We're bidding for the regional ambulance services' lifting exoskeleton, the one that supports crews carrying patients down stairs. They buy by open tender. Price carries most of the score, and their own workshops must be able to get worn moving parts out without scrapping the unit. I need the brushless joint motor for it, supplied open, with no case or driver, since our cover goes round it. Count on 1,000 a year, at no more than €250 each to build.

At the joint it has to give 7.6 N m continuously up to 150 rpm, 23.24 N m for two seconds when the wearer stumbles, and 222 rpm unloaded. Supply is 24 V, 170 W at the continuous rating, and our driver can give 40 A crest for those two seconds. With the power off, the wearer must still be able to walk, so it has to turn freely. Play at the output: 20 arcmin at most. The output face takes 900 N sideways and 225 N pulling outward. It works from -20 to 65 °C. Keep it within 90 mm across (leads aside), 30 mm thick over everything, and 400 g.

What it bolts to is fixed. The frame plate is flat and 4 mm thick. It has a 46.5 mm opening with eight round-ended ears, 7.5 mm wide, for M3 screws on a 48 mm circle. The lever lies in front of the plate and must swing clear of it. It has six M3 screws on a 25 mm circle and three reamed 4 mm holes, 2.5 mm deep, on a 20 mm circle, which take the torque. Our driver board sits on the other side. It reads a 6 mm disc magnet, magnetised across its diameter, turning with the rotor on the axis, and it has an input for a 10k thermistor.

# The design

**Torque in a 30 mm slice**

The hard combination is 7.6 N m continuous in 90 by 30 mm and 400 g, in something that still turns freely when dead. I try direct drive first. At the limits, the air gap could sit at 42 mm radius with perhaps 20 mm of active length. That asks for 7.6 / (2π × 0.042² × 0.020) = 34 kPa of shear at the gap. I allow a small open motor 10 to 15 kPa continuously, so it needs a gear.

A strain-wave gear has almost no play, but it drags when back-driven and would eat much of the €250. Two planetary stages add length and friction. I take one planetary stage, with straight teeth and no brake.

The lever's three holes settle the gear's size. If the planets' axles run on through the output flange, they are also the lever's torque pins, so the planets sit at 10 mm radius. The ratio is then 20 divided by the sun's pitch radius. A ratio of 6 needs a third more motor torque, and so 1.8 times the copper loss. A ratio of 10 shrinks the sun to 2 mm pitch radius. I choose 8: sun 12 teeth, planets 36, ring 84, module 0.4. Unshifted, these gears want 9.6 mm between centres. Profile shifts of 0.5 on the sun and 0.64 on the planets open that to 10 and keep the sun free of undercut.

Gear and motor end to end would be too thick: 20 mm of gear and carrier, 12.5 mm of coils, 2 mm of rotor plate and 2 mm of pin make 36.5 mm. So the gear goes inside the stator and the magnets turn outside it. This also puts the gap at 36 mm radius in a 78 mm motor. With a 9.8 mm stack, the 0.95 N m at the rotor is 12 kPa.

**The motor**

I use 36 teeth and 42 poles. Many poles keep the iron thin: half a magnet's width, 2.2 mm at about 0.9 T, puts 2.0 T in a 1 mm steel ring, which is as much as it carries. With 28 poles the wall would have to be 1.5 mm. Cogging comes in 252 small steps a turn, which helps free walking. The price is 622 Hz in the stator at top speed. Sheet of 0.2 mm would run cooler there; I take 0.35 mm M270-35A for cost.

Each tooth has 27 turns of 0.45 mm copper. A phase is three strands in parallel, each round four teeth. I estimate 3.4 mWb of flux linkage a phase, still to be tested. Then 24/√3 V divided by 3.4 mWb and 21 pole pairs gives 1,850 rpm, or 231 rpm at the output. A strand is about 3.1 m long, so a phase has roughly 0.12 ohm with its links. At 6.5 A rms the copper loses 3 × 6.5² × 0.12 = 15 W when cold.

For the stumble I set the driver to 32 A crest: 1.5 × 21 × 3.4 mWb × 32 A × 8 = 27 N m before saturation and gear losses. At standstill one phase may carry all 32 A. Two seconds of 123 W into its 13 g of copper is about 48 K cold, nearer 60 K hot. A thermistor potted into one slot trips the driver at 120 °C. On stairs a sudden trip could make a loaded crew fall, so before any crew wears the joint, the driver must be made to warn the wearer and fade the torque out ahead of the trip; a heating test has to show from what temperature, also with the joint held still and the full current in the third phase, since the thermistor lies between coils of the other two.

**What the teeth and pins carry**

At 23.24 N m each pin takes 23.24 / (3 × 0.010) = 775 N, and each mesh half of that, 387 N, if the planets share equally. Between sun and planet the contact stress is 1,650 MPa at peak and 940 MPa at the continuous rating. That calls for case-hardened 16MnCr5, hobbed, which bears about 1,500 MPa lastingly and more in short peaks. Grinding only the bores, faces and seats, not the tooth flanks, saves money. The ring's hollow flanks see about 620 MPa at peak, so toughened 42CrMo4, good for about 750 MPa, will do, with the teeth broached. Bending at the tooth roots has still to be worked out for all three gears.

The pins are bought needle rollers, 4 by 19.8 mm, because the planets' needles run straight on them. Supported at both ends over 7.8 mm, they bend at about 136 MPa under the planets. The lever's 775 N on their tips bends them harder, at roughly 240 MPa just inside the flange, which is still little for hardened bearing steel.

The ring gear is 0.03 mm oversize in the aluminium housing. At 65 °C the housing outgrows it by 0.023 mm, so the press nearly vanishes. Eight M2.5 screws therefore hold it by friction: 8 × 1,400 N × 0.15 × 20.25 mm = 34 N m, against 20.3 N m. A dowel clocks it.

**Bearings round the gear**

Two 30 x 37 x 4 bearings straddle the planets, 12.5 mm apart. The output face lies 5.5 mm ahead of the front one, so 900 N becomes 900 × 18 / 12.5 = 1,300 N there and 400 N at the rear. A caged bearing of this size has about 950 N static rating. I specify full-complement ones, which I work out at about 2,400 N, to be confirmed by the supplier. The front one locates; the rear outer ring floats.

At -20 °C an aluminium journal shrinks 0.014 mm more than the inner ring, beyond the 0.01 mm press, so both inner rings are bonded. The sun runs in a 695 in the output flange and the rotor's hub in an MR128 in the rear carrier.

**Lobes, wires and the flat plate**

The housing is one piece of 6061-T6, turned and milled. Eight lobes fill the spaces between the plate's ears and take the ring gear's screws. The output face stands 0.5 mm ahead of them, so the lever clears a 4 mm plate, provided that the plate's screw heads are sunk flush. Flange, rear carrier and rotor plate are 7075-T6, turned and milled, which keeps the mass down. At 1,000 a year, a stamping die for the sheets and two broaches, for the ring and the hub's spline, are worth having.

All wiring lies on the coils' front side. The leads pass 1 mm clear of the rotor's open edge and 0.2 mm behind the mounting face, so a plate of any width seats flat. Potting beds them; the host must clamp them beyond the rotor.

**Putting it together and taking it apart**

The front bearing and shim go into the housing, then the ring gear, with the housing at 80 °C. The flange with its pins goes in from the front; planets, rear carrier and rear bearing go in from behind, and three M3 screws close the carrier. The wound stator is bonded and keyed to the barrel. The rotor goes on last, on a guided press because the magnets pull, and a circlip holds it.

For repair, lever and frame come off, the circlip comes out through the output bore and the rotor is drawn off. Three screws then release the rear carrier, and the planets lift out. The magnets can trap fingers here too, so every workshop gets a guided puller with its first joints, and should open none without it; it is yet to be drawn. Its base screws to the eight M3 holes in the frame's place, and a sleeve, notched for the leads, keeps the rotor centred. A screw with a 4 mm end pushes the sun back through the output bore, and later lets the rotor in again slowly.

**Check against the request**

- Across: met, 78 of 90 mm. Thickness: met, 27 of 30 mm from pin tips to encoder magnet. Mass: met, adding up the pieces gives about 346 of 400 g; the 334 g specified must be corrected.
- Frame: met, with lobes 46.5 mm across, 8 mm notches for the 7.5 mm ears and eight M3 on 48 mm. Board magnet and thermistor: met, 6 mm and 10k. Lever: its screws and pins fit, but it clears the plate by only 0.5 mm, and only with sunk screw heads; to be tested under load, when lever and bearings give. The buyer must confirm the sunk heads. If it touches, the output face must move forward, within the 3 mm of thickness left.
- 7.6 N m at 150 rpm within 170 W: to be tested. The shaft takes 119 W and cold copper 15 W, which leaves 36 W for iron, gear and warming. Staying below the 120 °C trip at 65 °C inside the cover isn't shown: the heat's way out through the frame must be worked out.
- 23.24 N m for two seconds: to be tested, for saturation, load sharing and the needle cages. The 32 A is within the driver's 40 A.
- 222 rpm: 231 calculated, to be tested.
- 900 N sideways: to be tested; by calculation both bearings hold it, if the supplier confirms their rating. 225 N outward: to be tested.
- Play: 14.5 arcmin nominal, from 0.015 mm off each gear's teeth and 0.011 mm in the needles. To be measured at the tolerance limits.
- Free turning, and -20 to 65 °C: to be tested.
- Worn parts: met for the planets and their needle cages, which lift out. The sun comes off with the rotor, but to press it out of the hub the glued encoder magnet must come off first; not yet tried. Only partly met for the pins and ball bearings: they are bonded and need heat to free them, and the front carrier bearing also sits behind the shrunk ring gear. I therefore supply them as two ready-bonded spares, the flange with its pins and two bearings and the rear carrier with its two. They come with the first delivery, and make a repair dearer. For the flange the ring gear must come out first, and warming may not free it, because the steel stator bonded round the housing holds back much of its growth; that has to be tried before release. If it sticks, pins through the housing's eight screw holes must press it out, or its fit must be eased.
- €250: not costed. The single stage, unground teeth, 0.35 mm sheet and bought pins serve it, but only quotes for all pieces, the winding and the assembly can settle it, before the bid.

Some weak spots remain. The walls beside the ring gear's screws are only 0.4 to 0.5 mm, and thinner still at the chamfers; whether they bear the front bearing's 1,300 N must be calculated, and if not, smaller screws of a higher grade are needed. Coils and magnets are open until the cover is on, so nobody may run the joint unguarded before. And the rotor's magnet fixes the output only within 45°. At switch-on the wearer therefore stands upright and confirms it, and the driver takes the position nearest to the upright angle stored at fitting, which is right up to 22° from it. Until then it gives no torque. Whenever the rotor has been off, the workshop must store the upright angle afresh: the sun may go back on another tooth, and each tooth shifts the reading by 3.75° at the output.

Two needs are still missed: the model lacks the driver's warning and torque fade, for which the heating test must first give the temperature. It lacks the upright check at switch-on too, and the buyer has yet to agree to both.

design.py (build123d, millimetres) builds the pieces and their assembly, and ends with product, the parts list, where each made piece names the folder of its shop programs. Its other words: bodies: what moves as one, the first standing still; joins: how the copies of a body hold; joints: a tree, each at 0 in the pose drawn; flexible: thin and springy; couples: gears, screws, belts and cables; cables: drawn only; order: each copy with the way it comes from, and how far; show: about six seconds of the product at work; stands: false if it is held, hung or bolted down; mounted: what a wall, door or bench holds; part_of: the larger machine; in_place: wound, tied or threaded where it sits; yearly: how many are made in a year; spec: the ratings, loads, sizes and flows of such a product; drives: what moves each axis; tools: tool points with their payload; tolerances: datums, sizes and fits that matter, by piece. Part 1 of 2:

FILE: design.py
"""Flat exoskeleton joint actuator: a 36-slot, 42-pole outer-rotor motor round an 8:1 planetary gear."""
import math

from build123d import *


# Bought parts: bore, outside, width. Balls and cages are left out, and a needle cage is a plain sleeve
BIG_BORE, BIG_D, BIG_W = 30, 37, 4  # bearing 6706, on the carrier
BIG_INNER_D, BIG_OUTER_BORE = 32, 35
SMALL_BORE, SMALL_D, SMALL_W = 5, 13, 4  # bearing 695, on the sun shaft
SMALL_INNER_D, SMALL_OUTER_BORE = 7.6, 10.6
REAR_BORE, REAR_D, REAR_W = 8, 12, 3.5  # bearing MR128, on the rotor's hub
REAR_INNER_D, REAR_OUTER_BORE = 9, 11.2
SEAL_RECESS = 0.2
PIN_D, PIN_L, PIN_PROUD = 4, 19.8, 2  # the output pins are needle rollers, DIN 5402-3, and run on as the planets' raceways
DOWEL_D, DOWEL_L, DOWEL_PROUD, DOWEL_HOLE, DOWEL_PLAY = 2, 6, 2, 2.5, 0.05  # ISO 2338 m6, tight in its H7 hole; it clocks the ring gear
CAGE_D, CAGE_W, CAGE_PLAY = 7, 6.8, 0.01  # needle cage K4x7x7, which is made 0.2 under its nominal width
WASHER_D, WASHER_T, WASHER_PLAY = 8, 0.3, 0.05
BIG_SHIM_T, SMALL_SHIM_D, SMALL_SHIM_T = 0.1, 7, 0.2  # picked to clamp the front bearing and to set the rotor's end float
CLIP_GROOVE_D, CLIP_T, CLIP_GROOVE_W = 4.8, 0.6, 0.7  # DIN 471 for a 5 mm shaft
SENSE_D, SENSE_T, SENSE_PROUD = 6, 2.5, 0.5  # encoder magnet
M25, M25_PITCH, M25_CLEAR, M25_SINK_D, M25_SINK = 2.5, 0.45, 2.7, 4.8, 1.8
LOW_HEAD = 1.7  # leaves 1.2 of metal between the ring gear's screws and the front bearing
M3, M3_PITCH, M3_CLEAR, M3_SINK_D, M3_SINK = 3, 0.5, 3.2, 5.8, 3.1
TAP_ROOM = 1  # drilled beyond a blind thread
RING_SCREW_L, CARRIER_SCREW_L, STATOR_SCREW_L = 10, 10, 5
WAFER_D, WAFER_T = 4.8, 1
EDGE, LEAD_IN, TAPER = 0.2, 0.3, 3  # beside thin walls a lead-in is TAPER times as long as it is wide
GLUE = 0.04  # play of bonded seats, on the diameter
BEARING_PRESS, PIN_PRESS, PIN_PLAY = 0.01, 0.01, 0.03  # light fits, which keep thin rings and seats round

# Gears; the shifts open the centre distance to the circle of the pins
MODULE, PRESSURE_ANGLE = 0.4, 20
SUN_TEETH, PLANET_TEETH, RING_TEETH = 12, 36, 84
SUN_SHIFT, PLANET_SHIFT, RING_SHIFT = 0.5, 0.64, 1.78
SUN_TIP_D, PLANET_TIP_D, RING_TIP_D = 5.9, 15.6, 34.2
BACKLASH = 0.015  # off each gear's teeth: 10.7 arcmin at the output
PLANET_BORE = CAGE_D + 0.01  # leaves the needles 0.011 on the pin: 3.8 arcmin more
PLANETS, PLANET_CIRCLE, PLANET_W, PLANET_FLOAT = 3, 20, 7, 0.2

# Stator
SLOTS, SHEETS, SHEET_T = 36, 28, 0.35
STACK = SHEETS * SHEET_T
STACK_ROOM = 0.2  # the stack is built to its height within this, under a press, with a sheet more or less
SLOT_COAT = 0.2  # epoxy on the welded stack; the coils leave it room on flanks, ends and corners
STATOR_D, BARREL_D, YOKE_D, STATOR_PLAY = 72, 52, 54.6, 0.1
TOOTH_W, SHOE_W, SHOE_R, SLOT_FILLET = 2.2, 4.8, 35.1, 0.2
KEY_D, KEY_R, KEY_PLAY = 3, 26.7, 0.1  # half-round key in the stack's bore
WIRE_D, WIRE_PITCH = 0.5, 0.51  # 0.45 mm copper in class 200 enamel
TURNS, FIRST_LAYER, PATHS = 27, 14, 3  # a phase is three strands in parallel, each round four teeth
COIL_R, COIL_HALF_W, COIL_HALF_H, COIL_BEND, COIL_TAIL = 27.8, 1.6, 5.5, 0.75, 5.7  # on the wire's centre line in the first layer
COIL_SKIN = WIRE_PITCH + WIRE_D / 2
NTC_D, NTC_L, NTC_R = 0.8, 2, 33
POT_FROM, POT_TO, POT_W, POT_COVER = 29, 34.8, 4.4, 0.15
PAD_FROM, PAD_TO, PAD_W, PAD_T = 30, 35.3, 9.4, 1.7  # where the compound beds the leads
SPLICE_W, SPLICE_T, SPLICE_L, SLEEVE_T, SLEEVE_L, STAR_R = 2.2, 1.3, 7, 0.2, 13, 32  # crimped flat

# Wires. All lie on the coils, behind the mounting face
LEAD_D, LEAD_BEND, NTC_WIRE_D, LINK_SPAN = 1.8, 6, 0.6, 6
PHASES = [(30, -1), (33, 1), (34, 1)]  # the tooth where each lead enters, and the way its strands go round
LANE_R, LANE_STEP, LANE_WEAVE, LANE_SPAN, KNEE = 30.3, 0.55, 0.9, 15, 1.5  # a layer for each phase, a lane for each strand
TUCK_R, TUCK_FROM, TUCK_TO = 27.7, -95, -5  # between these angles the lanes pass inside the star point and the leads
STAR_LOOP = [(28.6, -66), (30.3, -61)]  # radius and angle
# Corners of the leads: outward along the thermistor's slot, across it, and up. They are dressed flat, not left hanging
LEADS = [
    [(26.2, -12.4, 0), (35, -1.3, 0), (42, -1.3, 0), (53, 0.7, 0)],
    [(PAD_FROM, 1.3, 0), (42, 1.3, 0), (53, 3.3, 0)],
    [(30, 5.2, 0), (36, 3.2, 0), (42, 3.2, 0), (47.5, 3.4, 1.6), (53, 2, 1.7)],
]
NTC_LEAD = [(42, 0), (53, 2)]

# Housing; heights from the face of its lobes
FLANGE_D, LOBE_D, LOBE_H, FLANGE_T = 54, 46.5, 4, 3.7
LOBES, NOTCH_D, LOBE_FILLET = 8, 8, 2.5
LIP_BORE, LIP_T = 34, 3
MOUNT_CIRCLE, MOUNT_DEPTH, STATOR_THREAD = 48, 5.5, 5.8
RING_SCREW_CIRCLE = 40.5
STATOR_SEAT = LOBE_H + FLANGE_T
HOUSING_H = STATOR_SEAT + STACK + STACK_ROOM
RING_SEAT = LIP_T + BIG_W + BIG_SHIM_T

# Ring gear; heights from its front face
RING_D, RING_PRESS, COLLAR_D, COLLAR_H = 44, 0.03, 39.5, 2
RING_H = STATOR_SEAT + STACK - RING_SEAT
RING_FACE_W = 8.2
RING_THREAD, DOWEL_SEAT = 5.5, DOWEL_L - DOWEL_PROUD

# Output flange; heights from the output face
OUTPUT_D, OUTPUT_PROUD, OUTPUT_CHAMFER, OUTPUT_RIM = 33.6, 0.5, 0.6, 3.2
OUTPUT_CIRCLE, OUTPUT_HOLES, OUTPUT_THREAD = 25, 6, 5
OUTPUT_SHOULDER = OUTPUT_PROUD + LIP_T
OUTPUT_H = OUTPUT_SHOULDER + BIG_W
SMALL_SEAT, SMALL_LIP_BORE = 6.5, 11

# Rear carrier; heights from the ends of its posts
POST_H = PLANET_W + 2 * WASHER_T + PLANET_FLOAT
CARRIER_LIP, POCKET_D, PIN_HOLE, CARRIER_THREAD = 0.7, 16.6, 3.1, 6.4
PIN_PILOT_D, PIN_PILOT = 3.8, 0.6
CARRIER_SHOULDER = POST_H + CARRIER_LIP
CARRIER_H = CARRIER_SHOULDER + BIG_W

# Rotor; heights from the end of the plate's spigot
ROTOR_D, ROTOR_BORE, ROTOR_RING_H, BODY_H = 78, 76, 13, 22.5
SPIGOT_H, SPIGOT_PRESS, PLATE_T, RIM_CHAMFER = 2, 0.08, 2, 0.5
SPOKES, SPOKE_W, WINDOW_D, WINDOW_FILLET = 8, 4, 71.2, 2
SPIGOT_BORE, SPIGOT_RELIEF = 73, 1  # clears the tips of the stator's teeth
HUB_D, HUB_TOP_D, HUB_H = 16, 11.5, 2
BOSS_H, SPLINE_PRESS = 1, 0.02
JOURNAL_D = REAR_BORE - 0.015  # it swells by as much when the sun is pressed in
JOURNAL_TO = SPIGOT_H - BOSS_H
JOURNAL_FROM = JOURNAL_TO - REAR_W
PLATE_TOP = SPIGOT_H + PLATE_T
SENSE_FLOOR = PLATE_TOP + HUB_H + SENSE_PROUD - SENSE_T
POLES, MAGNET_W, MAGNET_T, MAGNET_CORNER = 42, 4.4, 1.6, 0.5
MAGNET_L = ROTOR_RING_H - SPIGOT_H
RIB_BORE, RIB_H, NOTCH_W, NOTCH_R = 74.6, 2, 4.8, 0.75  # a notched lip spaces the magnets

# Levels above the tips of the pins
Z_OUTPUT = PIN_PROUD
Z_HOUSING = Z_OUTPUT + OUTPUT_PROUD
Z_FRONT_BIG = Z_HOUSING + LIP_T
Z_RING = Z_HOUSING + RING_SEAT
Z_STATOR = Z_HOUSING + STATOR_SEAT
Z_COIL = Z_STATOR + STACK / 2
Z_CARRIER = Z_OUTPUT + OUTPUT_H
Z_PLANET = Z_CARRIER + WASHER_T + PLANET_FLOAT / 2
Z_REAR = Z_CARRIER + CARRIER_SHOULDER
Z_FRONT_SMALL = Z_OUTPUT + SMALL_SEAT - SMALL_W
Z_CLIP = Z_FRONT_SMALL - SMALL_SHIM_T - CLIP_T
Z_PLATE = Z_OUTPUT + BODY_H - PLATE_TOP
Z_ROTOR_RING = Z_PLATE - MAGNET_L
Z_CREST = Z_COIL - COIL_HALF_H - COIL_SKIN
Z_LEAD = Z_ROTOR_RING - 1 - LEAD_D / 2  # 1 clear of the turning rim
Z_STAR = Z_CREST - SLEEVE_T - SPLICE_T / 2

# Sun shaft; heights from its front end
SUN_LAND, SUN_RELIEF, SUN_SHORT = 1, 0.2, 0.1
CENTRE_D, CENTRE_PILOT_D, CENTRE_DEPTH = 1.8, 1, 1.8
Z_SUN = Z_CLIP - SUN_LAND
SUN_GEAR_FROM = Z_FRONT_SMALL + SMALL_W + SUN_RELIEF - Z_SUN
SUN_GEAR_TO = Z_REAR - Z_SUN
SUN_L = Z_PLATE + SENSE_FLOOR - SUN_SHORT - Z_SUN

# Angles about the axis
MOUNT_ANGLE = 180 / LOBES
DOWEL_ANGLE = MOUNT_ANGLE / 2
STATOR_ANGLE = 2.5  # first tooth and key
NTC_ANGLE, STAR_ANGLE, CLIP_ANGLE = -22.5, -77.5, -30
CARRIER_ANGLE = 48.75  # first pin; here a gap of the sun lies under a spoke
UP, DOWN = [0, 0, 1], [0, 0, -1]


def polar(r, angle):
    return r * math.cos(math.radians(angle)), r * math.sin(math.radians(angle))


def root_d(teeth, shift):
    return MODULE * (teeth - 2.5 + 2 * shift)


def half_tooth(teeth, shift, thinned, r):
    """Half the angle that an involute tooth spans at radius r."""
    alpha = math.radians(PRESSURE_ANGLE)
    at = math.acos(min(MODULE * teeth / 2 * math.cos(alpha) / r, 1))
    pitch_half = (math.pi / 2 + 2 * shift * math.tan(alpha) - thinned / MODULE) / teeth
    return math.degrees(pitch_half + math.tan(alpha) - alpha - math.tan(at) + at)


def toothed(teeth, shift, thinned, low_d, tip_d, floor_d, first=0):
    """Section of a spur gear: involute flanks from low_d to tip_d, and gaps that round off to floor_d."""
    radii = [(low_d + (tip_d - low_d) * f) / 2 for f in (0, 0.4, 1)]
    flank = [(r, half_tooth(teeth, shift, thinned, r)) for r in radii]
    pitch = 360 / teeth
    with BuildSketch() as section:
        with BuildLine():
            for a in (first + k * pitch for k in range(teeth)):
                rise, fall = ([polar(r, a + side * half) for r, half in flank] for side in (-1, 1))
                ThreePointArc(*rise)
                ThreePointArc(rise[-1], polar(tip_d / 2, a), fall[-1])
                ThreePointArc(*fall[::-1])
                ThreePointArc(fall[0], polar(floor_d / 2, a + pitch / 2), polar(radii[0], a + pitch - flank[0][1]))
        make_face()
    return section.sketch


def sun_section(tip_d=SUN_TIP_D):
    floor = root_d(SUN_TEETH, SUN_SHIFT)
    return toothed(SUN_TEETH, SUN_SHIFT, BACKLASH, floor + 0.8 * MODULE, tip_d, floor, 180 / SUN_TEETH)


def ring_section():
    """The opening of the ring gear, which is the section of its broach."""
    return toothed(RING_TEETH, RING_SHIFT, -BACKLASH, RING_TIP_D, MODULE * (RING_TEETH + 2 * RING_SHIFT + 1.95), RING_TIP_D)


def rims(part, d, z):
    """The round edges of that diameter at that height."""
    return [e for e in part.edges().filter_by(GeomType.CIRCLE) if abs(2 * e.radius - d) < 1e-3 and abs(e.arc_center.Z - z) < 1e-3]


def level(part, z):
    """The flat face at that height."""
    return part.faces().filter_by(Plane.XY).filter_by_position(Axis.Z, z - 0.01, z + 0.01)[0]


def step(d, z0, z1, mode=Mode.ADD):
    """One diameter of a turned piece, outside or as a bore."""
    with Locations((0, 0, (z0 + z1) / 2)):
        Cylinder(d / 2, z1 - z0, mode=mode)


def bore(d, z0, z1):
    step(d, z0, z1, Mode.SUBTRACT)


def holes(circle, count, first, d, z0, z1):
    with Locations((0, 0, (z0 + z1) / 2)), PolarLocations(circle / 2, count, first):
        Cylinder(d / 2, z1 - z0, mode=Mode.SUBTRACT)


def cones(circle, count, first, d, z, way, angle=90):
    """Countersinks, or a drill's points: d across at z, narrowing upward (way 1) or downward (-1)."""
    high = d / 2 / math.tan(math.radians(angle / 2))
    with Locations((0, 0, z + way * high / 2)), PolarLocations(circle / 2, count, first):
        Cone(d / 2, 0, high, rotation=(90 - 90 * way, 0, 0), mode=Mode.SUBTRACT)


def tapped(circle, count, first, d, pitch, depth, edge=EDGE):
    """Blind threads in the face at z = 0."""
    holes(circle, count, first, d, 0, depth)
    holes(circle, count, first, d - pitch, depth, depth + TAP_ROOM)
    cones(circle, count, first, d - pitch, depth + TAP_ROOM, 1, 140)
    cones(circle, count, first, d + 2 * edge, 0, 1)


def lobe_section():
    with BuildSketch() as section:
        Circle(LOBE_D / 2)
        with PolarLocations(MOUNT_CIRCLE / 2, LOBES, MOUNT_ANGLE):
            Circle(NOTCH_D / 2, mode=Mode.SUBTRACT)
        fillet([v for v in section.vertices() if abs(v.Y) > 1e-3], LOBE_FILLET)
    return section.sketch


def make_housing():
    with BuildPart() as housing:
        extrude(lobe_section(), LOBE_H)
        chamfer(housing.edges().group_by(Axis.Z)[0], EDGE)
        step(FLANGE_D, LOBE_H, STATOR_SEAT)
        step(BARREL_D, STATOR_SEAT, HOUSING_H)
        bore(LIP_BORE, 0, LIP_T)
        bore(BIG_D - BEARING_PRESS, LIP_T, RING_SEAT)  # front bearing
        bore(RING_D, RING_SEAT, HOUSING_H)
        for d, z in ((FLANGE_D, LOBE_H), (BARREL_D, HOUSING_H), (RING_D, HOUSING_H)):
            chamfer(rims(housing, d, z), LEAD_IN)
        chamfer(rims(housing, BIG_D - BEARING_PRESS, RING_SEAT), LEAD_IN / TAPER, LEAD_IN, reference=level(housing, RING_SEAT))
        chamfer(rims(housing, LIP_BORE, 0), EDGE)
        holes(RING_SCREW_CIRCLE, LOBES, 0, M25_CLEAR, 0, RING_SEAT)
        holes(RING_SCREW_CIRCLE, LOBES, 0, M25_SINK_D, 0, M25_SINK)
        holes(RING_SCREW_CIRCLE, 1, DOWEL_ANGLE, DOWEL_D + DOWEL_PLAY, RING_SEAT - DOWEL_HOLE, RING_SEAT)
        cones(RING_SCREW_CIRCLE, 1, DOWEL_ANGLE, DOWEL_D + DOWEL_PLAY, RING_SEAT - DOWEL_HOLE, -1, 140)
        # One hole takes the host's M3 from the front and a stator screw from the back
        holes(MOUNT_CIRCLE, LOBES, MOUNT_ANGLE, M25, LOBE_H, HOUSING_H)
        holes(MOUNT_CIRCLE, LOBES, MOUNT_ANGLE, M3, LOBE_H, LOBE_H + MOUNT_DEPTH)
        cones(MOUNT_CIRCLE, LOBES, MOUNT_ANGLE, M3 + 2 * EDGE, LOBE_H, 1)
        cones(MOUNT_CIRCLE, LOBES, MOUNT_ANGLE, M25 + 2 * EDGE, HOUSING_H, -1)
        holes(2 * KEY_R, 1, STATOR_ANGLE, KEY_D, STATOR_SEAT, HOUSING_H)
    return housing.part


def make_ring_gear():
    top = RING_H + COLLAR_H
    with BuildPart() as ring:
        step(RING_D + RING_PRESS, 0, RING_H)
        step(COLLAR_D, RING_H, top)
        bore(BIG_D - BEARING_PRESS, RING_FACE_W, top)
        chamfer(rims(ring, RING_D + RING_PRESS, 0), EDGE, EDGE * TAPER, reference=level(ring, 0))
        chamfer(rims(ring, BIG_D - BEARING_PRESS, top), LEAD_IN)
        extrude(ring_section(), RING_FACE_W, mode=Mode.SUBTRACT)
        tapped(RING_SCREW_CIRCLE, LOBES, 0, M25, M25_PITCH, RING_THREAD, EDGE / 2)
        holes(RING_SCREW_CIRCLE, 1, DOWEL_ANGLE, DOWEL_D, 0, DOWEL_SEAT)
        holes(RING_SCREW_CIRCLE, 1, DOWEL_ANGLE, DOWEL_D - EDGE, DOWEL_SEAT, DOWEL_SEAT + PIN_PILOT)
        cones(RING_SCREW_CIRCLE, 1, DOWEL_ANGLE, DOWEL_D + 2 * EDGE, 0, 1)
    return ring.part


def make_output_flange():
    between, journal, seat = 180 / PLANETS, BIG_BORE + BEARING_PRESS, SMALL_D - BEARING_PRESS
    with BuildPart() as flange:
        step(OUTPUT_D, 0, OUTPUT_RIM)
        step(BIG_INNER_D, OUTPUT_RIM, OUTPUT_SHOULDER)  # bears on the inner ring only
        step(journal, OUTPUT_SHOULDER, OUTPUT_H)
        bore(seat, 0, SMALL_SEAT)
        bore(SMALL_LIP_BORE, SMALL_SEAT, OUTPUT_H)
        chamfer(rims(flange, OUTPUT_D, 0) + rims(flange, seat, 0), OUTPUT_CHAMFER)
        chamfer(rims(flange, journal, OUTPUT_H), LEAD_IN)
        holes(PLANET_CIRCLE, PLANETS, 0, PIN_D - PIN_PRESS, 0, OUTPUT_H)
        cones(PLANET_CIRCLE, PLANETS, 0, PIN_D + 2 * EDGE, 0, 1)
        cones(PLANET_CIRCLE, PLANETS, 0, PIN_D + 2 * LEAD_IN, OUTPUT_H, -1)
        holes(OUTPUT_CIRCLE, PLANETS, between, M3_CLEAR, 0, OUTPUT_H)
        holes(OUTPUT_CIRCLE, PLANETS, between, M3_SINK_D, 0, M3_SINK)
        tapped(OUTPUT_CIRCLE, OUTPUT_HOLES, between / 2, M3, M3_PITCH, OUTPUT_THREAD)
    return flange.part


def make_rear_carrier():
    journal, seat = BIG_BORE + BEARING_PRESS, REAR_D - BEARING_PRESS
    with BuildPart() as carrier:
        step(BIG_INNER_D, 0, CARRIER_SHOULDER)
        step(journal, CARRIER_SHOULDER, CARRIER_H)
        bore(SMALL_LIP_BORE, 0, CARRIER_SHOULDER)
        bore(seat, CARRIER_SHOULDER, CARRIER_H)
        chamfer(rims(carrier, journal, CARRIER_H) + rims(carrier, seat, CARRIER_H), LEAD_IN)
        with BuildSketch():  # rooms for the sun and the planets leave three posts
            Circle(POCKET_D / 2)
            with PolarLocations(PLANET_CIRCLE, PLANETS):
                SlotCenterToCenter(PLANET_CIRCLE, POCKET_D)
        extrude(amount=POST_H, mode=Mode.SUBTRACT)
        holes(PLANET_CIRCLE, PLANETS, 0, PIN_D + PIN_PLAY, POST_H, POST_H + PIN_HOLE)
        holes(PLANET_CIRCLE, PLANETS, 0, PIN_PILOT_D, POST_H, POST_H + PIN_HOLE + PIN_PILOT)
        cones(PLANET_CIRCLE, PLANETS, 0, PIN_D + 2 * LEAD_IN, POST_H, 1)
        tapped(OUTPUT_CIRCLE, PLANETS, 180 / PLANETS, M3, M3_PITCH, CARRIER_THREAD)
    return carrier.part


def make_planet():
    floor = root_d(PLANET_TEETH, PLANET_SHIFT)
    with BuildPart() as planet:
        extrude(toothed(PLANET_TEETH, PLANET_SHIFT, BACKLASH, floor + MODULE / 2, PLANET_TIP_D, floor), PLANET_W)
        bore(PLANET_BORE, 0, PLANET_W)
        chamfer(rims(planet, PLANET_BORE, 0) + rims(planet, PLANET_BORE, PLANET_W), EDGE)
    return planet.part


def make_sun_shaft():
    groove_to = SUN_LAND + CLIP_T
    with BuildPart() as sun:
        step(SMALL_BORE, 0, groove_to - CLIP_GROOVE_W)
        step(CLIP_GROOVE_D, groove_to - CLIP_GROOVE_W, groove_to)
        step(SMALL_BORE, groove_to, SUN_GEAR_FROM)
        step(SUN_TIP_D, SUN_GEAR_FROM, SUN_GEAR_TO)
        step(SMALL_BORE, SUN_GEAR_TO, SUN_L)
        chamfer(rims(sun, SMALL_BORE, 0) + rims(sun, SMALL_BORE, SUN_L), LEAD_IN)
        # The teeth run on through the front journal; at the back they are the spline in the rotor's hub
        extrude(sun_section(SUN_TIP_D + 0.02), SUN_L, mode=Mode.INTERSECT)
        for z, way in ((0, 1), (SUN_L, -1)):  # centres for hobbing and grinding
            bore(CENTRE_PILOT_D, *sorted((z, z + way * CENTRE_DEPTH)))
            cones(0, 1, 0, CENTRE_D, z, way, 60)
    return sun.part


def window_section():
    """The window on the +x side of the rotor plate."""
    half = 180 / SPOKES
    apex = SPOKE_W / 2 / math.sin(math.radians(half))
    with BuildSketch() as section:
        Polygon((apex, 0), *[Vector(apex, 0) + Vector(*polar(ROTOR_D / 2, a)) for a in (-half, half)], align=None)
        Circle(WINDOW_D / 2, mode=Mode.INTERSECT)
        fillet([v for v in section.vertices() if abs(v.Y) > 1e-3 or v.X < HUB_D], WINDOW_FILLET)
    return section.sketch


def make_rotor_plate():
    top = PLATE_TOP + HUB_H
    with BuildPart() as plate:
        step(ROTOR_BORE + SPIGOT_PRESS, 0, SPIGOT_H)
        step(ROTOR_D, SPIGOT_H, PLATE_TOP)
        chamfer(rims(plate, ROTOR_D, PLATE_TOP), RIM_CHAMFER)
        chamfer(rims(plate, ROTOR_BORE + SPIGOT_PRESS, 0), LEAD_IN)
        bore(WINDOW_D, 0, SPIGOT_H)
        bore(SPIGOT_BORE, 0, SPIGOT_RELIEF)
        step(REAR_INNER_D, JOURNAL_TO, SPIGOT_H)
        step(JOURNAL_D, JOURNAL_FROM, JOURNAL_TO)  # runs in the rear bearing and grips the sun over 6 mm
        chamfer(rims(plate, JOURNAL_D, JOURNAL_FROM), LEAD_IN)
        with Locations((0, 0, PLATE_TOP + HUB_H / 2)):
            Cone(HUB_D / 2, HUB_TOP_D / 2, HUB_H)
        with BuildSketch(Plane.XY.offset(SPIGOT_H)):
            with PolarLocations(0, SPOKES, 180 / SPOKES):
                add(window_section())
        extrude(amount=PLATE_T, mode=Mode.SUBTRACT)
        chamfer([e for w in level(plate, PLATE_TOP).inner_wires() if len(w.edges()) > 2 for e in w.edges()], EDGE)
        bore(SENSE_D + GLUE, SENSE_FLOOR, top)
        chamfer(rims(plate, SENSE_D + GLUE, top), EDGE)
        extrude(sun_section(SMALL_BORE - SPLINE_PRESS), SENSE_FLOOR, both=True, mode=Mode.SUBTRACT)
    return plate.part


def notch_section():
    """The magnet's notch on the +x side."""
    r = ROTOR_BORE / 2 - NOTCH_R
    first, last = (polar(r, side * math.degrees(math.asin((NOTCH_W / 2 - NOTCH_R) / r))) for side in (-1, 1))
    with BuildSketch() as section:
        with BuildLine() as middle:
            RadiusArc(first, last, -r)
        SlotArc(middle.wire(), 2 * NOTCH_R)
    return section.sketch


def make_rotor_ring():
    with BuildPart() as ring:
        step(ROTOR_D, 0, ROTOR_RING_H)
        bore(RIB_BORE, 0, RIB_H)
        bore(ROTOR_BORE, RIB_H, ROTOR_RING_H)
        chamfer(rims(ring, ROTOR_D, 0) + rims(ring, ROTOR_BORE, ROTOR_RING_H), EDGE)
        with BuildSketch():
            with PolarLocations(0, POLES):
                add(notch_section())
        extrude(amount=RIB_H, mode=Mode.SUBTRACT)
    return ring.part


def lamination_section():
    with BuildSketch() as section:
        Circle(STATOR_D / 2)
        with PolarLocations(0, SLOTS, 180 / SLOTS):
            add(slot_section(), mode=Mode.SUBTRACT)
        add(stator_bore_section(), mode=Mode.SUBTRACT)
    return section.sketch


def slot_corners():
    """Corners of the slot on the +x side, anticlockwise from its floor; it runs on past the rim."""
    side = [(YOKE_D / 2, TOOTH_W / 2), (SHOE_R, TOOTH_W / 2), (SHOE_R + SLOT_FILLET, SHOE_W / 2), (STATOR_D / 2 + 0.5, SHOE_W / 2)]
    lower = [Vector(x, y).rotate(Axis.Z, -180 / SLOTS) for x, y in side]
    return [(p.X, p.Y) for p in lower] + [(p.X, -p.Y) for p in lower[::-1]]


def slot_section():
    with BuildSketch() as section:
        Polygon(*slot_corners(), align=None)
        fillet(section.vertices(), SLOT_FILLET)
    return section.sketch


def stator_bore_section():
    with BuildSketch() as section:
        Circle((BARREL_D + STATOR_PLAY) / 2)
        with Locations((KEY_R, 0)):
            Circle((KEY_D - KEY_PLAY) / 2, mode=Mode.SUBTRACT)
    return section.sketch


def make_lamination():
    with BuildPart() as sheet:
        extrude(lamination_section(), SHEET_T)
    return sheet.part


def coil_corners():
    """Corners of the wire, each with its bend radius: out along the tooth in the first layer, and back in the second."""
    out, corners = 2 * FIRST_LAYER, []
    for k in range(2 * TURNS):
        way = (-1) ** k
        x = (k if k < out else 2 * out - 2 - k) * WIRE_PITCH / 2
        before, after = WIRE_PITCH * (k >= out), WIRE_PITCH * (k + 1 >= out)
        y = way * (COIL_HALF_W + before)
        corners += [(Vector(x, y, -way * (COIL_HALF_H + before)), COIL_BEND + before), (Vector(x, y, way * (COIL_HALF_H + after)), COIL_BEND + before)]
    for end in (0, -1):
        corners[end] = (Vector(corners[end][0].X, corners[end][0].Y, -COIL_TAIL), 0)
    return corners


def bent(corners):
    """A wire's centre line through corners, each with its bend radius."""
    with BuildLine() as line:
        here = corners[0][0]
        for (a, _), (b, radius), (c, _) in zip(corners, corners[1:], corners[2:]):
            into, onward = (b - a).normalized(), (c - b).normalized()
            back = radius * math.tan(math.radians(into.get_angle(onward)) / 2)
            Line(here, b - into * back)
            here = b + onward * back
            TangentArc(b - into * back, here, tangent=into)
        Line(here, corners[-1][0])
    return line.wire()


def make_wire(path, d):
    with BuildPart() as wire:
        with BuildSketch(Plane(path @ 0, z_dir=path % 0)):
            Circle(d / 2)
        sweep(path=path)
    return wire.part


def make_coil():
    corners = coil_corners()
    with BuildLine() as line:
        here = corners[0][0]
        for (a, _), (b, radius), (c, _) in zip(corners, corners[1:], corners[2:]):
            into, onward = (Vector(0, leg.Y, leg.Z).normalized() for leg in (b - a, c - b))
            advance = Vector((c.X - a.X) / 2, 0, 0)  # the wire moves along the tooth in its bends
            start = Vector(here.X, b.Y, b.Z) - into * radius
            Line(here, start)
            here = start + (into + onward) * radius + advance
            Bezier(start, start + into * radius * 0.55, here - onward * radius * 0.55, here)
        Line(here, corners[-1][0])
    return make_wire(line.wire(), WIRE_D)


def lead_path(phase):
    return bent([(Vector(x, y, Z_LEAD + up), LEAD_BEND) for x, y, up in LEADS[phase]])


def thermistor_path(side):
    off = side * NTC_WIRE_D / 2
    corners = [(NTC_R + off, 0, Z_COIL - NTC_L / 2), (NTC_R + off, 0, Z_LEAD + off), *((x, y, Z_LEAD + off) for x, y in NTC_LEAD)]
    return bent([(Vector(corner), 3.5 * NTC_WIRE_D - off) for corner in corners])


def make_rotor_magnet():
    back = (ROTOR_BORE - GLUE) / 2
    with BuildPart() as magnet:
        with BuildSketch() as section:
            Rectangle(2 * MAGNET_T + 1, MAGNET_W)
            with Locations((-back, 0)):
                Circle(back, mode=Mode.INTERSECT)
                Circle(back - MAGNET_T, mode=Mode.SUBTRACT)
            fillet([v for v in section.vertices() if abs(v.Y) > 1], MAGNET_CORNER)
        extrude(amount=MAGNET_L)
    return magnet.part


def make_encoder_magnet():
    with BuildPart() as magnet:
        step(SENSE_D, 0, SENSE_T)
        chamfer(magnet.edges().filter_by(GeomType.CIRCLE), EDGE)
    return magnet.part


def make_ring(inside, outside, width, seat=None):
    """A seal, shim or sleeve, or a bearing's ring with its edges broken at the diameter of its seat."""
    with BuildPart() as ring:
        step(outside, 0, width)
        bore(inside, 0, width)
        if seat:
            chamfer(rims(ring, seat, 0) + rims(ring, seat, width), 0.15)
    return ring.part


def make_shielded_ring(inner_d, outer_bore, outside, width):
    """Outer ring of a small bearing with its two shields."""
    with BuildPart() as ring:
        step(outside, 0, width)
        bore(inner_d + 0.1, 0, width)
        bore(outer_bore, 0, SEAL_RECESS)
        bore(outer_bore, width - SEAL_RECESS, width)
        chamfer(rims(ring, outside, 0) + rims(ring, outside, width), EDGE)
    return ring.part


def make_rod(d, length, edge):
    with BuildPart() as rod:
        step(d, 0, length)
        chamfer(rod.edges().filter_by(GeomType.CIRCLE), edge)
    return rod.part


def make_cap_screw(d, length, head_d, head_h, key):
    with BuildPart() as screw:
        step(head_d, 0, head_h)
        step(d, -length, 0)
        chamfer(rims(screw, head_d, head_h), 0.2)
        chamfer(rims(screw, d, -length), 0.3)
        with BuildSketch(Plane.XY.offset(head_h)):
            RegularPolygon(key / 2, 6, major_radius=False)
        extrude(amount=-0.6 * head_h, mode=Mode.SUBTRACT)
    return screw.part


def make_wafer_screw():
    with BuildPart() as screw:
        step(WAFER_D, 0, WAFER_T)
        step(M25, -STATOR_SCREW_L, 0)
        fillet(rims(screw, WAFER_D, WAFER_T), 0.3)
        chamfer(rims(screw, M25, -STATOR_SCREW_L), 0.3)
        for plane in (Plane.XZ, Plane.YZ):  # cross recess
            with BuildSketch(plane):
                Polygon((-0.4, WAFER_T - 1.3), (0.4, WAFER_T - 1.3), (1.35, WAFER_T), (-1.35, WAFER_T), align=None)
            extrude(amount=0.3, both=True, mode=Mode.SUBTRACT)
    return screw.part


def make_circlip():
    back, lug, eye, gap = 1.1, 2.5, 1, 0.8
    with BuildPart() as clip:
        with BuildSketch():
            with Locations((-0.2, 0)):
                Circle(CLIP_GROOVE_D / 2 + back - 0.2)
            with PolarLocations(CLIP_GROOVE_D / 2 + lug / 2, 2, -24, 96):
                RectangleRounded(lug, lug, 0.8)
            Circle(CLIP_GROOVE_D / 2, mode=Mode.SUBTRACT)
            Rectangle(2 * CLIP_GROOVE_D, gap, align=(Align.MIN, Align.CENTER), mode=Mode.SUBTRACT)
            with PolarLocations(CLIP_GROOVE_D / 2 + lug / 2, 2, -24, 96):
                Circle(eye / 2, mode=Mode.SUBTRACT)
        extrude(amount=CLIP_T)
    return clip.part


def make_potting():
    """Black epoxy that fills one slot round the thermistor, runs over the coils on both sides, and anchors the leads."""
    top = 2 * Z_COIL - Z_CREST + POT_COVER
    with BuildPart() as potting:
        with BuildSketch(Plane.XY.offset(Z_CREST - PAD_T)):
            with Locations(((PAD_FROM + PAD_TO) / 2, 0)):
                RectangleRounded(PAD_TO - PAD_FROM, PAD_W, 2)
        extrude(amount=PAD_T + COIL_SKIN)
        with BuildSketch(Plane.XY.offset(Z_CREST + COIL_SKIN)):
            with Locations(((POT_FROM + POT_TO) / 2, 0)):
                RectangleRounded(POT_TO - POT_FROM, POT_W, 1.5)
        extrude(amount=top - Z_CREST - COIL_SKIN)
        fillet(potting.edges().group_by(Axis.Z)[0] + potting.edges().group_by(Axis.Z)[-1], 0.5)
        for side in (-1, 1):
            with BuildSketch(Plane((0, 0, Z_COIL), x_dir=UP, z_dir=(*polar(1, side * 180 / SLOTS), 0))):
                RectangleRounded(2 * (COIL_HALF_H + COIL_SKIN), 2 * (COIL_HALF_W + COIL_SKIN), COIL_BEND + COIL_SKIN)
            extrude(amount=STATOR_D, mode=Mode.SUBTRACT)
        holes(2 * NTC_R, 1, 0, NTC_D, 0, Z_COIL + NTC_L / 2)  # the bead, and below it its two wires
        with BuildSketch():
            with Locations((NTC_R + NTC_WIRE_D, 0)):
                SlotOverall(4 * NTC_WIRE_D + GLUE, NTC_WIRE_D + GLUE)
        extrude(amount=Z_COIL - NTC_L / 2, mode=Mode.SUBTRACT)
        with Locations((PAD_TO, 0, Z_CREST - PAD_T)):
            Box(2 * (PAD_TO - NTC_R), NTC_WIRE_D + GLUE, 2 * (PAD_T + COIL_SKIN), mode=Mode.SUBTRACT)
        for phase in range(len(LEADS)):
            add(make_wire(lead_path(phase), LEAD_D + GLUE), mode=Mode.SUBTRACT)
    return potting.part


def make_splice():
    with BuildPart() as splice:
        with BuildSketch():
            SlotOverall(SPLICE_W, SPLICE_T)
        extrude(amount=SPLICE_L / 2, both=True)
    return splice.part


def make_star_sleeve():
    with BuildPart() as sleeve:
        with BuildSketch():
            SlotOverall(SPLICE_W + 2 * SLEEVE_T, SPLICE_T + 2 * SLEEVE_T)
            SlotOverall(SPLICE_W, SPLICE_T, mode=Mode.SUBTRACT)
        extrude(amount=SLEEVE_L / 2, both=True)
    return sleeve.part


def round_axis(count, first, r, z):
    return [Rot(0, 0, first + 360 * k / count) * Pos(r, 0, z) for k in range(count)]


def copies(piece, count):
    return [f"{piece}-{k + 1}" for k in range(count)]


def thread(d, pitch, z0, z1):
    return {"male": True, "d": d, "pitch": pitch, "from": [0, 0, z0], "to": [0, 0, z1]}


def put(names, way=UP, travel=25):
    return {"put": names if isinstance(names, list) else [names], "from": way, "travel": travel}


def carrier_bearing(k):
    return [f"Carrier bearing {part}-{k}" for part in ("outer ring", "seals", "inner ring")]


def small_bearing(name):
    return [f"{name} bearing {part}-1" for part in ("outer ring", "inner ring")]


def cable(points, d=WIRE_D, finish="copper"):
    """Each point is a place and a heading; without a heading, the wire lies level and heads from the place before to the place after."""
    through = [["frame", list(at), list(heading or bearing(points[k - 1][0], points[k + 1][0]))] for k, (at, heading) in enumerate(points)]
    return {"d": d, "finish": finish, "through": through}


def bearing(start, end):
    return Vector(end.X - start.X, end.Y - start.Y).normalized()


def along(path):
    """The ends of a lead's straights and bends, from the stator outward."""
    marks = [(edge, 0) for edge in path.order_edges()] + [(path.order_edges()[-1], 1)]
    return [((edge @ t).rotate(Axis.Z, NTC_ANGLE), (edge % t).rotate(Axis.Z, NTC_ANGLE)) for edge, t in marks]


def tooth_angle(tooth):
    return STATOR_ANGLE + 360 * tooth / SLOTS


def tail(tooth, end, up):
    """A coil's start (0) or finish (-1); both lie at the yoke."""
    return (COIL_CORNERS[end][0] + Vector(COIL_R, 0, Z_COIL)).rotate(Axis.Z, tooth_angle(tooth)), Vector(0, 0, up)


def leave(tooth, points):
    """From a coil's start, over a knee that lays the wire flat, on through the points."""
    at, onward = tail(tooth, 0, -1)[0], points[0][0]
    return [tail(tooth, 0, -1), (Vector(at.X, at.Y, onward.Z) + bearing(at, onward) * KNEE, None), *points]


def enter(points, tooth):
    return backward(leave(tooth, backward(points)))


def backward(points):
    return [(at, heading and -heading) for at, heading in points[::-1]]


def layer(phase):
    return Z_CREST - (phase + 0.5) * LANE_STEP


def lane(phase, number, start, end):
    """A strand's way over the coils between two angles; the three phases weave across each other."""
    points = []
    for k in range(-720 // LANE_SPAN, 720 // LANE_SPAN):
        angle = k * LANE_SPAN
        if min(start, end) + LANE_SPAN / 2 < angle < max(start, end) - LANE_SPAN / 2:
            weave = LANE_WEAVE * math.sin(math.radians(SLOTS / LINK_SPAN * angle + 120 * phase))
            r = TUCK_R if TUCK_FROM < angle % 360 - 360 < TUCK_TO else LANE_R + weave
            points.append((Vector(*polar(r + number * LANE_STEP, angle), layer(phase)), None))
    return points if start < end else points[::-1]


def pair_link(a, b):
    """Joins the finishes of two neighbours, so that the current runs round them in opposite senses."""
    middle = tail((a + b) / 2, -1, 0)[0]
    return cable([tail(a, -1, -1), (Vector(middle.X, middle.Y, layer(1)), None), tail(b, -1, 1)])


def star_link(phase, strand, number, tooth):
    """From a strand's last coil into the splice; the ends that lie beside it loop round to its far mouth."""
    start = (tooth_angle(tooth) + 45) % 360 - 405
    side = -1 if start < TUCK_FROM else 1
    loop = [(Vector(*polar(r, angle), layer(phase)), None) for r, angle in STAR_LOOP]
    place = [Vector(STAR_R + (strand - 1) * WIRE_D, side * y / 2, Z_STAR + (1 - phase) * SPLICE_T / 4) for y in (SLEEVE_L, SPLICE_L)]
    entry = [(at.rotate(Axis.Z, STAR_ANGLE), Vector(0, -side).rotate(Axis.Z, STAR_ANGLE)) for at in place]
    return cable(leave(tooth, [*(loop if side > 0 else lane(phase, number, start, TUCK_FROM)), *entry]))


def winding(phase):
    """One phase of AabBCcaABbcC: three strands leave the lead's sleeve, wind four coils each, and meet at the star point."""
    (entry, way), sleeve = PHASES[phase], along(lead_path(phase))
    sense, wires = (-1) ** entry, [cable(sleeve, LEAD_D, "clear")]
    for strand in range(PATHS):
        a = entry + way * strand * SLOTS // PATHS
        b, c, d = a + sense, a + sense + way * LINK_SPAN, a + way * LINK_SPAN
        side, up = polar(0.6 * WIRE_D, 360 * strand / PATHS)
        lead = backward([(at + heading.cross(Vector(UP)) * side + Vector(0, 0, up), heading) for at, heading in sleeve])
        feed = lane(phase, strand, tooth_angle(entry), tooth_angle(a))
        wires += [cable(enter(lead + feed, a)), pair_link(a, b),
                  cable(enter(leave(b, lane(phase, strand, tooth_angle(b), tooth_angle(c))), c)), pair_link(c, d),
                  star_link(phase, strand, strand if way > 0 else strand + PATHS, d)]
    return wires

COIL_CORNERS = coil_corners()

if __name__ == "__main__":
    big_inner = make_ring(BIG_BORE, BIG_INNER_D, BIG_W, BIG_BORE)
    big_outer = make_ring(BIG_OUTER_BORE, BIG_D, BIG_W, BIG_D)
    big_seal = make_ring(BIG_INNER_D + 0.1, BIG_OUTER_BORE, BIG_W - 2 * SEAL_RECESS)
    lamination, coil, magnet, planet = make_lamination(), make_coil(), make_rotor_magnet(), make_planet()
    pin, cage = make_rod(PIN_D, PIN_L, LEAD_IN), make_ring(PIN_D + CAGE_PLAY, CAGE_D, CAGE_W)
    washer = make_ring(PIN_D + WASHER_PLAY, WASHER_D, WASHER_T)
    ring_screw, carrier_screw = make_cap_screw(M25, RING_SCREW_L, 4.5, LOW_HEAD, 2), make_cap_screw(M3, CARRIER_SCREW_L, 5.5, M3, 2.5)
    wafer_screw = make_wafer_screw()
    head_down = Rot(180, 0, 0)
    axles = round_axis(PLANETS, CARRIER_ANGLE, PLANET_CIRCLE / 2, 0)
    rolled = [Rot(0, 0, -(CARRIER_ANGLE + 360 * k / PLANETS) * RING_TEETH / PLANET_TEETH) for k in range(PLANETS)]
    star = Rot(0, 0, STAR_ANGLE) * Pos(STAR_R, 0, Z_STAR) * Rot(90, 0, 0)

    assembly = Compound(children=[
        Pos(0, 0, Z_HOUSING) * make_housing(),  # Housing-1
        Pos(0, 0, Z_RING) * make_ring_gear(),  # Ring gear-1
        Pos(*polar(RING_SCREW_CIRCLE / 2, DOWEL_ANGLE), Z_RING - DOWEL_PROUD) * make_rod(DOWEL_D, DOWEL_L, LEAD_IN),  # Ring gear dowel-1
        *[at * head_down * ring_screw for at in round_axis(LOBES, 0, RING_SCREW_CIRCLE / 2, Z_HOUSING + M25_SINK)],  # Ring gear screw
        *[Pos(0, 0, z) * big_outer for z in (Z_FRONT_BIG, Z_REAR)],  # Carrier bearing outer ring
        *[Pos(0, 0, z + SEAL_RECESS) * big_seal for z in (Z_FRONT_BIG, Z_REAR)],  # Carrier bearing seals
        *[Pos(0, 0, z) * big_inner for z in (Z_FRONT_BIG, Z_REAR)],  # Carrier bearing inner ring
        Pos(0, 0, Z_FRONT_BIG + BIG_W) * make_ring(BIG_OUTER_BORE, BIG_D - WASHER_PLAY, BIG_SHIM_T),  # Bearing shim-1
        *[Location((0, 0, Z_STATOR + k * SHEET_T), STATOR_ANGLE) * lamination for k in range(SHEETS)],  # Stator lamination
        *[at * coil for at in round_axis(SLOTS, STATOR_ANGLE, COIL_R, Z_COIL)],  # Stator coil
        *[at * wafer_screw for at in round_axis(LOBES, MOUNT_ANGLE, MOUNT_CIRCLE / 2, Z_HOUSING + HOUSING_H)],  # Stator screw
        Rot(0, 0, NTC_ANGLE) * Pos(NTC_R, 0, Z_COIL - NTC_L / 2) * make_rod(NTC_D, NTC_L, EDGE),  # Thermistor-1
        Rot(0, 0, NTC_ANGLE) * make_potting(),  # Thermistor potting-1
        star * make_splice(),  # Star splice-1
        star * make_star_sleeve(),  # Star sleeve-1
        Location((0, 0, Z_OUTPUT), CARRIER_ANGLE) * make_output_flange(),  # Output flange-1
        Location((0, 0, Z_CARRIER), CARRIER_ANGLE) * make_rear_carrier(),  # Rear carrier-1
        *[at * head_down * carrier_screw for at in round_axis(PLANETS, CARRIER_ANGLE + 180 / PLANETS, OUTPUT_CIRCLE / 2, Z_OUTPUT + M3_SINK)],  # Carrier screw
        *[at * pin for at in axles],  # Planet pin
        *[at * Pos(0, 0, z) * washer for z in (Z_CARRIER, Z_CARRIER + POST_H - WASHER_T) for at in axles],  # Thrust washer
        *[at * Pos(0, 0, Z_PLANET + (PLANET_W - CAGE_W) / 2) * cage for at in axles],  # Needle cage
        *[at * Pos(0, 0, Z_PLANET) * turn * planet for at, turn in zip(axles, rolled)],  # Planet gear
        Pos(0, 0, Z_FRONT_SMALL) * make_shielded_ring(SMALL_INNER_D, SMALL_OUTER_BORE, SMALL_D, SMALL_W),  # Rotor bearing outer ring-1
        Pos(0, 0, Z_FRONT_SMALL) * make_ring(SMALL_BORE, SMALL_INNER_D, SMALL_W, SMALL_BORE),  # Rotor bearing inner ring-1
        Pos(0, 0, Z_REAR) * make_shielded_ring(REAR_INNER_D, REAR_OUTER_BORE, REAR_D, REAR_W),  # Hub bearing outer ring-1
        Pos(0, 0, Z_REAR) * make_ring(REAR_BORE, REAR_INNER_D, REAR_W, REAR_BORE),  # Hub bearing inner ring-1
        Pos(0, 0, Z_SUN) * make_sun_shaft(),  # Sun gear shaft-1
        Pos(0, 0, Z_CLIP + CLIP_T) * make_ring(SMALL_BORE + WASHER_PLAY, SMALL_SHIM_D, SMALL_SHIM_T),  # Shaft shim-1
        Location((0, 0, Z_CLIP), CLIP_ANGLE) * make_circlip(),  # Circlip-1
        Pos(0, 0, Z_PLATE) * make_rotor_plate(),  # Rotor plate-1
        Pos(0, 0, Z_ROTOR_RING) * make_rotor_ring(),  # Rotor ring-1
        *[at * magnet for at in round_axis(POLES, 0, (ROTOR_BORE - GLUE) / 2, Z_ROTOR_RING)],  # Rotor magnet
        Pos(0, 0, Z_PLATE + SENSE_FLOOR) * make_encoder_magnet(),  # Encoder magnet-1
    ])

# 900 N on the output face puts 1300 N on the front bearing. Filled with some 60 balls of 1.588, a 6706 has C0 2.4 kN; with a cage it has 0.95.
BIG_BEARING = "full-complement ball bearing 6706 V-2RS C4, 30x37x4"  # the wide clearance takes up the warm carrier's growth
HUB_BEARING = "ball bearing MR128ZZ, 8x12x3.5"
SHEET_COPIES, COIL_COPIES, MAGNET_COPIES = copies("Stator lamination", SHEETS), copies("Stator coil", SLOTS), copies("Rotor magnet", POLES)
AXIS = {"at": [0, 0, Z_PLANET], "axis": UP}
PIN_PLACES = [polar(PLANET_CIRCLE / 2, 360 * k / PLANETS) for k in range(PLANETS)]

product = {
    "name": "Exoskeleton joint actuator, brushless motor with 8:1 planetary gear",
    "yearly": 1000,
    "part_of": "exoskeleton joint",
    "stands": False,
    "mounted": ["Housing-1"],
    "pieces": {
        "Housing": {"folder": "housing", "material": "aluminium 6061-T6", "finish": "aluminium"},
        "Ring gear": {"folder": "ring_gear", "material": "alloy steel 42CrMo4", "finish": "blackened steel"},
        "Output flange": {"folder": "output_flange", "material": "aluminium 7075-T6", "finish": "aluminium"},
        "Rear carrier": {"folder": "rear_carrier", "material": "aluminium 7075-T6", "finish": "aluminium"},
        "Planet gear": {"folder": "planet_gear", "material": "case-hardening steel 16MnCr5", "finish": "steel"},
        "Sun gear shaft": {"folder": "sun_gear_shaft", "material": "case-hardening steel 16MnCr5", "finish": "steel"},
        "Rotor plate": {"folder": "rotor_plate", "material": "aluminium 7075-T6", "finish": "aluminium"},
        "Rotor ring": {"folder": "rotor_ring", "material": "structural steel S355", "finish": "blackened steel"},
        "Stator lamination": {"folder": "stator_lamination", "material": "electrical steel M270-35A", "finish": "#3d5222 paint"},
        "Stator coil": {"folder": "stator_coil", "material": "copper", "finish": "copper", "flexible": True},
        "Rotor magnet": {"bought": "NdFeB arc magnet N45SH 4.4x1.6x11, nickel plated", "material": "steel", "finish": "nickel", "grams": 0.57},
        "Encoder magnet": {"bought": "MAGNET 6x2.5", "finish": "nickel"},  # magnetised across its diameter
        "Carrier bearing outer ring": {"bought": BIG_BEARING, "material": "steel", "finish": "steel", "grams": 3.2},
        "Carrier bearing seals": {"bought": BIG_BEARING, "material": "rubber NBR", "finish": "black rubber", "grams": 1.4},  # both seals and the balls between them
        "Carrier bearing inner ring": {"bought": BIG_BEARING, "material": "steel", "finish": "steel", "grams": 2.7},
        "Rotor bearing outer ring": {"bought": "BEARING 695"},
        "Rotor bearing inner ring": {"bought": "BEARING 695"},
        "Hub bearing outer ring": {"bought": HUB_BEARING, "material": "steel", "finish": "steel", "grams": 0.7},
        "Hub bearing inner ring": {"bought": HUB_BEARING, "material": "steel", "finish": "steel", "grams": 0.3},
        "Needle cage": {"bought": "needle roller bearing cage K4x7x7", "material": "steel", "finish": "steel", "grams": 0.6},
        "Planet pin": {"bought": "hardened and ground needle roller NRB 4x19.8 G2, gauge 0/-2", "material": "steel", "finish": "steel", "grams": 1.95},  # 100Cr6, 58 to 65 HRC, Ra 0.1
        "Ring gear dowel": {"bought": f"ISO2338 {DOWEL_D}x{DOWEL_L}"},
        "Thrust washer": {"bought": "hardened shim washer DIN 988 4x8x0.3", "material": "spring steel", "finish": "steel"},
        "Bearing shim": {"bought": "shim ring 35x37x0.1", "material": "spring steel", "finish": "steel"},
        "Shaft shim": {"bought": "shim washer 5x7x0.2", "material": "spring steel", "finish": "steel"},
        "Circlip": {"bought": "circlip DIN 471 5x0.6", "material": "spring steel", "finish": "blackened steel", "flexible": True},
        # At 0.6 N m each head bears with 140 MPa, and the eight hold 34 N m by friction; the ring gear takes 20.3 at the peak
        "Ring gear screw": {"bought": f"low-head socket cap screw M2.5x{RING_SCREW_L} 10.9, thread lock", "material": "steel", "finish": "blackened steel",
                            "threads": [thread(M25, M25_PITCH, 0, -RING_SCREW_L)]},
        "Carrier screw": {"bought": f"ISO4762 M3x{CARRIER_SCREW_L} 12.9, thread lock", "finish": "blackened steel"},  # 1.8 N m
        "Stator screw": {"bought": f"wafer head screw M2.5x{STATOR_SCREW_L}, cross recess, thread lock", "material": "steel", "finish": "nickel",
                         "threads": [thread(M25, M25_PITCH, 0, -STATOR_SCREW_L)]},  # keepers, seated on the barrel: bond and key carry the stator's torque
        "Thermistor": {"bought": "glass bead NTC thermistor 10k", "material": "glass", "finish": "black plastic"},
        "Thermistor potting": {"bought": "epoxy potting compound", "material": "resin", "finish": "black plastic", "grams": 0.25},
        "Star splice": {"bought": "tinned copper crimp splice 1.5 mm2", "material": "copper", "finish": "tin", "grams": 0.15},
        "Star sleeve": {"bought": "PTFE heat-shrink sleeve, clear", "material": "PTFE", "finish": "clear", "grams": 0.03},
    },
    "bodies": {
        "frame": ["Housing-1"],
        "output": ["Output flange-1", "Rear carrier-1", *copies("Carrier screw", PLANETS), *copies("Planet pin", PLANETS), *copies("Thrust washer", 2 * PLANETS),
                   *copies("Carrier bearing inner ring", 2), "Rotor bearing outer ring-1", "Hub bearing outer ring-1"],
        **{f"planet {k}": [f"Planet gear-{k}", f"Needle cage-{k}"] for k in range(1, PLANETS + 1)},
        "rotor": ["Rotor plate-1", "Rotor ring-1", *MAGNET_COPIES, "Encoder magnet-1", "Sun gear shaft-1", "Shaft shim-1", "Circlip-1",
                  "Rotor bearing inner ring-1", "Hub bearing inner ring-1"],
    },
    "joins": [
        ["Ring gear-1", "Housing-1", "press"],
        ["Ring gear dowel-1", "Ring gear-1", "press"],
        ["Carrier bearing outer ring-1", "Housing-1", "press"],
        ["Carrier bearing outer ring-2", "Ring gear-1", "press"],
        # Retaining compound holds the inner rings in the cold, when the aluminium journals shrink; the rear outer ring stays dry, and floats
        *[["Carrier bearing inner ring-1", "Output flange-1", how] for how in ("press", "glue")],
        *[["Carrier bearing inner ring-2", "Rear carrier-1", how] for how in ("press", "glue")],
        # Retaining compound holds these two and the pins when the aluminium grows warm
        *[["Rotor bearing outer ring-1", "Output flange-1", how] for how in ("press", "glue")],
        *[["Hub bearing outer ring-1", "Rear carrier-1", how] for how in ("press", "glue")],
        *[[pin, "Output flange-1", how] for pin in copies("Planet pin", PLANETS) for how in ("press", "glue")],
        # These two are push fits, so that the rotor can be drawn off once the circlip is out
        ["Rotor bearing inner ring-1", "Sun gear shaft-1", "press"],
        ["Hub bearing inner ring-1", "Rotor plate-1", "press"],
        ["Sun gear shaft-1", "Rotor plate-1", "press"],
        ["Rotor ring-1", "Rotor plate-1", "press"],
        ["Rotor ring-1", "Rotor plate-1", "glue"],  # the bond holds in the cold, when the spigot shrinks
        ["Encoder magnet-1", "Rotor plate-1", "glue"],
        *[[magnet, "Rotor ring-1", "glue"] for magnet in MAGNET_COPIES],
        *[[a, b, "weld"] for a, b in zip(SHEET_COPIES, SHEET_COPIES[1:])],  # laser seams along the bore
        *[[sheet, "Housing-1", "glue"] for sheet in SHEET_COPIES],
        ["Thermistor-1", "Thermistor potting-1", "glue"],
        *[["Thermistor potting-1", coil, "glue"] for coil in ("Stator coil-34", "Stator coil-35")],
        ["Star splice-1", "Star sleeve-1", "crimp"],  # shrunk on by heat, and varnished down on the coils
    ],
    "joints": [
        {"name": "output", "type": "hinge", "on": "frame", "moves": "output", **AXIS},
        {"name": "rotor", "type": "hinge", "on": "output", "moves": "rotor", **AXIS},
        *[{"name": f"planet {k + 1}", "type": "hinge", "on": "output", "moves": f"planet {k + 1}",
           "at": [*polar(PLANET_CIRCLE / 2, CARRIER_ANGLE + 360 * k / PLANETS), Z_PLANET], "axis": UP} for k in range(PLANETS)],
    ],
    "couples": [
        *[{"follows": f"planet {k}", "drive": "output", "ratio": -RING_TEETH / PLANET_TEETH, "between": [f"Planet gear-{k}", "Ring gear-1"]} for k in range(1, PLANETS + 1)],
        {"follows": "rotor", "drive": "planet 1", "ratio": -PLANET_TEETH / SUN_TEETH, "between": ["Sun gear shaft-1", "Planet gear-1"]},
    ],
    "drives": [{"joint": "output", "by": ["Stator coil-1", "Rotor ring-1"], "rated": 7.6, "peak": 23.24, "speed": 1332, "brake": False}],
    # Supply: the host's field-oriented driver, 24 V, 7.1 A rms rated, with the host's fuse and stop switch.
    # The driver's limit is 32 A at the crest, for 2 s: that gives the peak torque, and warms the copper by 60 K at most.
    # The winding alone would pass over 60 A at a stall, which neither it nor the gears bear. The driver trips at 120 C on the thermistor.
    # Motor: star winding, 108 turns and 0.48 mm2 a phase, 0.24 ohm between phases, 3.4 mWb. On 24 V the output runs free at 230 rpm,
    # and gives the rated torque, with 6.5 A rms, up to 190 rpm; the drive's speed is its top speed without load.
    # Its three ends are the flying leads, three strands in a sleeve each, bedded in the potting. Thermistor: two thin wires to the driver's input.
    # The driver's own chip reads the encoder magnet; the unit has no board, plug or brake.
    # The leads run on to the driver, and the host clamps them clear of the rotor; here they end 14 mm past its rim
    "cables": [
        *[wire for phase in range(len(PHASES)) for wire in winding(phase)],
        cable(along(thermistor_path(-1)), NTC_WIRE_D, "red plastic"),
        cable(along(thermistor_path(1)), NTC_WIRE_D, "white plastic"),
    ],
    "order": [
        {"group": "stator", "steps": [
            {"put": SHEET_COPIES[:1]}, *[put(sheet, UP, 5) for sheet in SHEET_COPIES[1:]],
            *[{"put": [coil], "in_place": "wound"} for coil in COIL_COPIES],
            put("Thermistor-1", DOWN, 12),
            {"put": ["Thermistor potting-1"], "in_place": "poured"},
            {"group": "star point", "steps": [{"put": ["Star splice-1"]}, put("Star sleeve-1", [*polar(1, STAR_ANGLE + 90), 0], 12)]},
            put("@star point", DOWN, 5)]},  # then the winding is pressed flat, varnished, baked, and tried at 500 V against the stack
        # The pins go in from the gears' side, so that their raceways pass through no hole, down onto a plate that sets their stand-out
        {"group": "flange", "steps": [{"put": ["Output flange-1"]}, put(copies("Planet pin", PLANETS)), put(small_bearing("Rotor"), DOWN)]},
        {"group": "ring gear", "steps": [{"put": ["Ring gear-1"]}, put("Ring gear dowel-1", DOWN)]},
        {"group": "rear carrier", "steps": [{"put": ["Rear carrier-1"]}, put(small_bearing("Hub"))]},
        {"group": "rotor", "steps": [{"put": ["Rotor plate-1"]}, put("Rotor ring-1", DOWN), put(MAGNET_COPIES, DOWN), put("Sun gear shaft-1", DOWN)]},
        {"put": ["Housing-1"]},
        put(carrier_bearing(1)),
        put("Bearing shim-1"),
        put("@ring gear"),  # the housing is warmed to 80 C, so that the ring drops in and finds its dowel's hole
        put(copies("Ring gear screw", LOBES), DOWN),
        put("@flange", DOWN),  # with a film of activator and retaining compound on its journal, home against the inner ring
        put(copies("Thrust washer", 2 * PLANETS)[:PLANETS]),
        put(copies("Needle cage", PLANETS)),
        put(copies("Planet gear", PLANETS)),  # greased, and timed to the ring
        put(copies("Thrust washer", 2 * PLANETS)[PLANETS:]),
        put("@rear carrier"),
        put(carrier_bearing(2)),  # bonded in its bore like the front one; it centres the rear carrier before the screws are tightened
        put(copies("Carrier screw", PLANETS), DOWN),
        put("@stator"),
        put(copies("Stator screw", LOBES)),
        put("@rotor"),  # on a guided press, as the magnets pull it in
        put("Shaft shim-1", DOWN),
        put("Circlip-1", DOWN),
        put("Encoder magnet-1"),
    ],
    "show": [{"move": {"output": 90}, "seconds": 2}, {"move": {"output": -90}, "seconds": 2}, {"move": {"output": 0}, "seconds": 2}],
    "tools": [{"on": "Output flange-1", "at": [OUTPUT_CIRCLE / 2, 0, Z_OUTPUT], "payload_kg": 22.9}],  # the rated axial load of 225 N
    # The body is 22.5 high, and 27 over pins and magnet. Coils and rotor lie open: guard and IP54 come with the host's case.
    # Outside the lobes nothing stands proud of the mounting face, so a flat plate of any width seats on it.
    "spec": {
        "grams": 334, "size": [ROTOR_D, ROTOR_D, None], "volts": 24, "watts": 170, "celsius": [-20, 65], "rpm": 1776,
        "mates": [["Housing-1", f"PCD {MOUNT_CIRCLE}"], ["Output flange-1", f"PCD {OUTPUT_CIRCLE}"]],
        "loads": [{"on": "Output flange-1", "newtons": 900, "way": [1, 0, 0]}, {"on": "Output flange-1", "newtons": 225, "way": DOWN},
                  {"joint": "output", "newton_metres": 23.24}],
    },
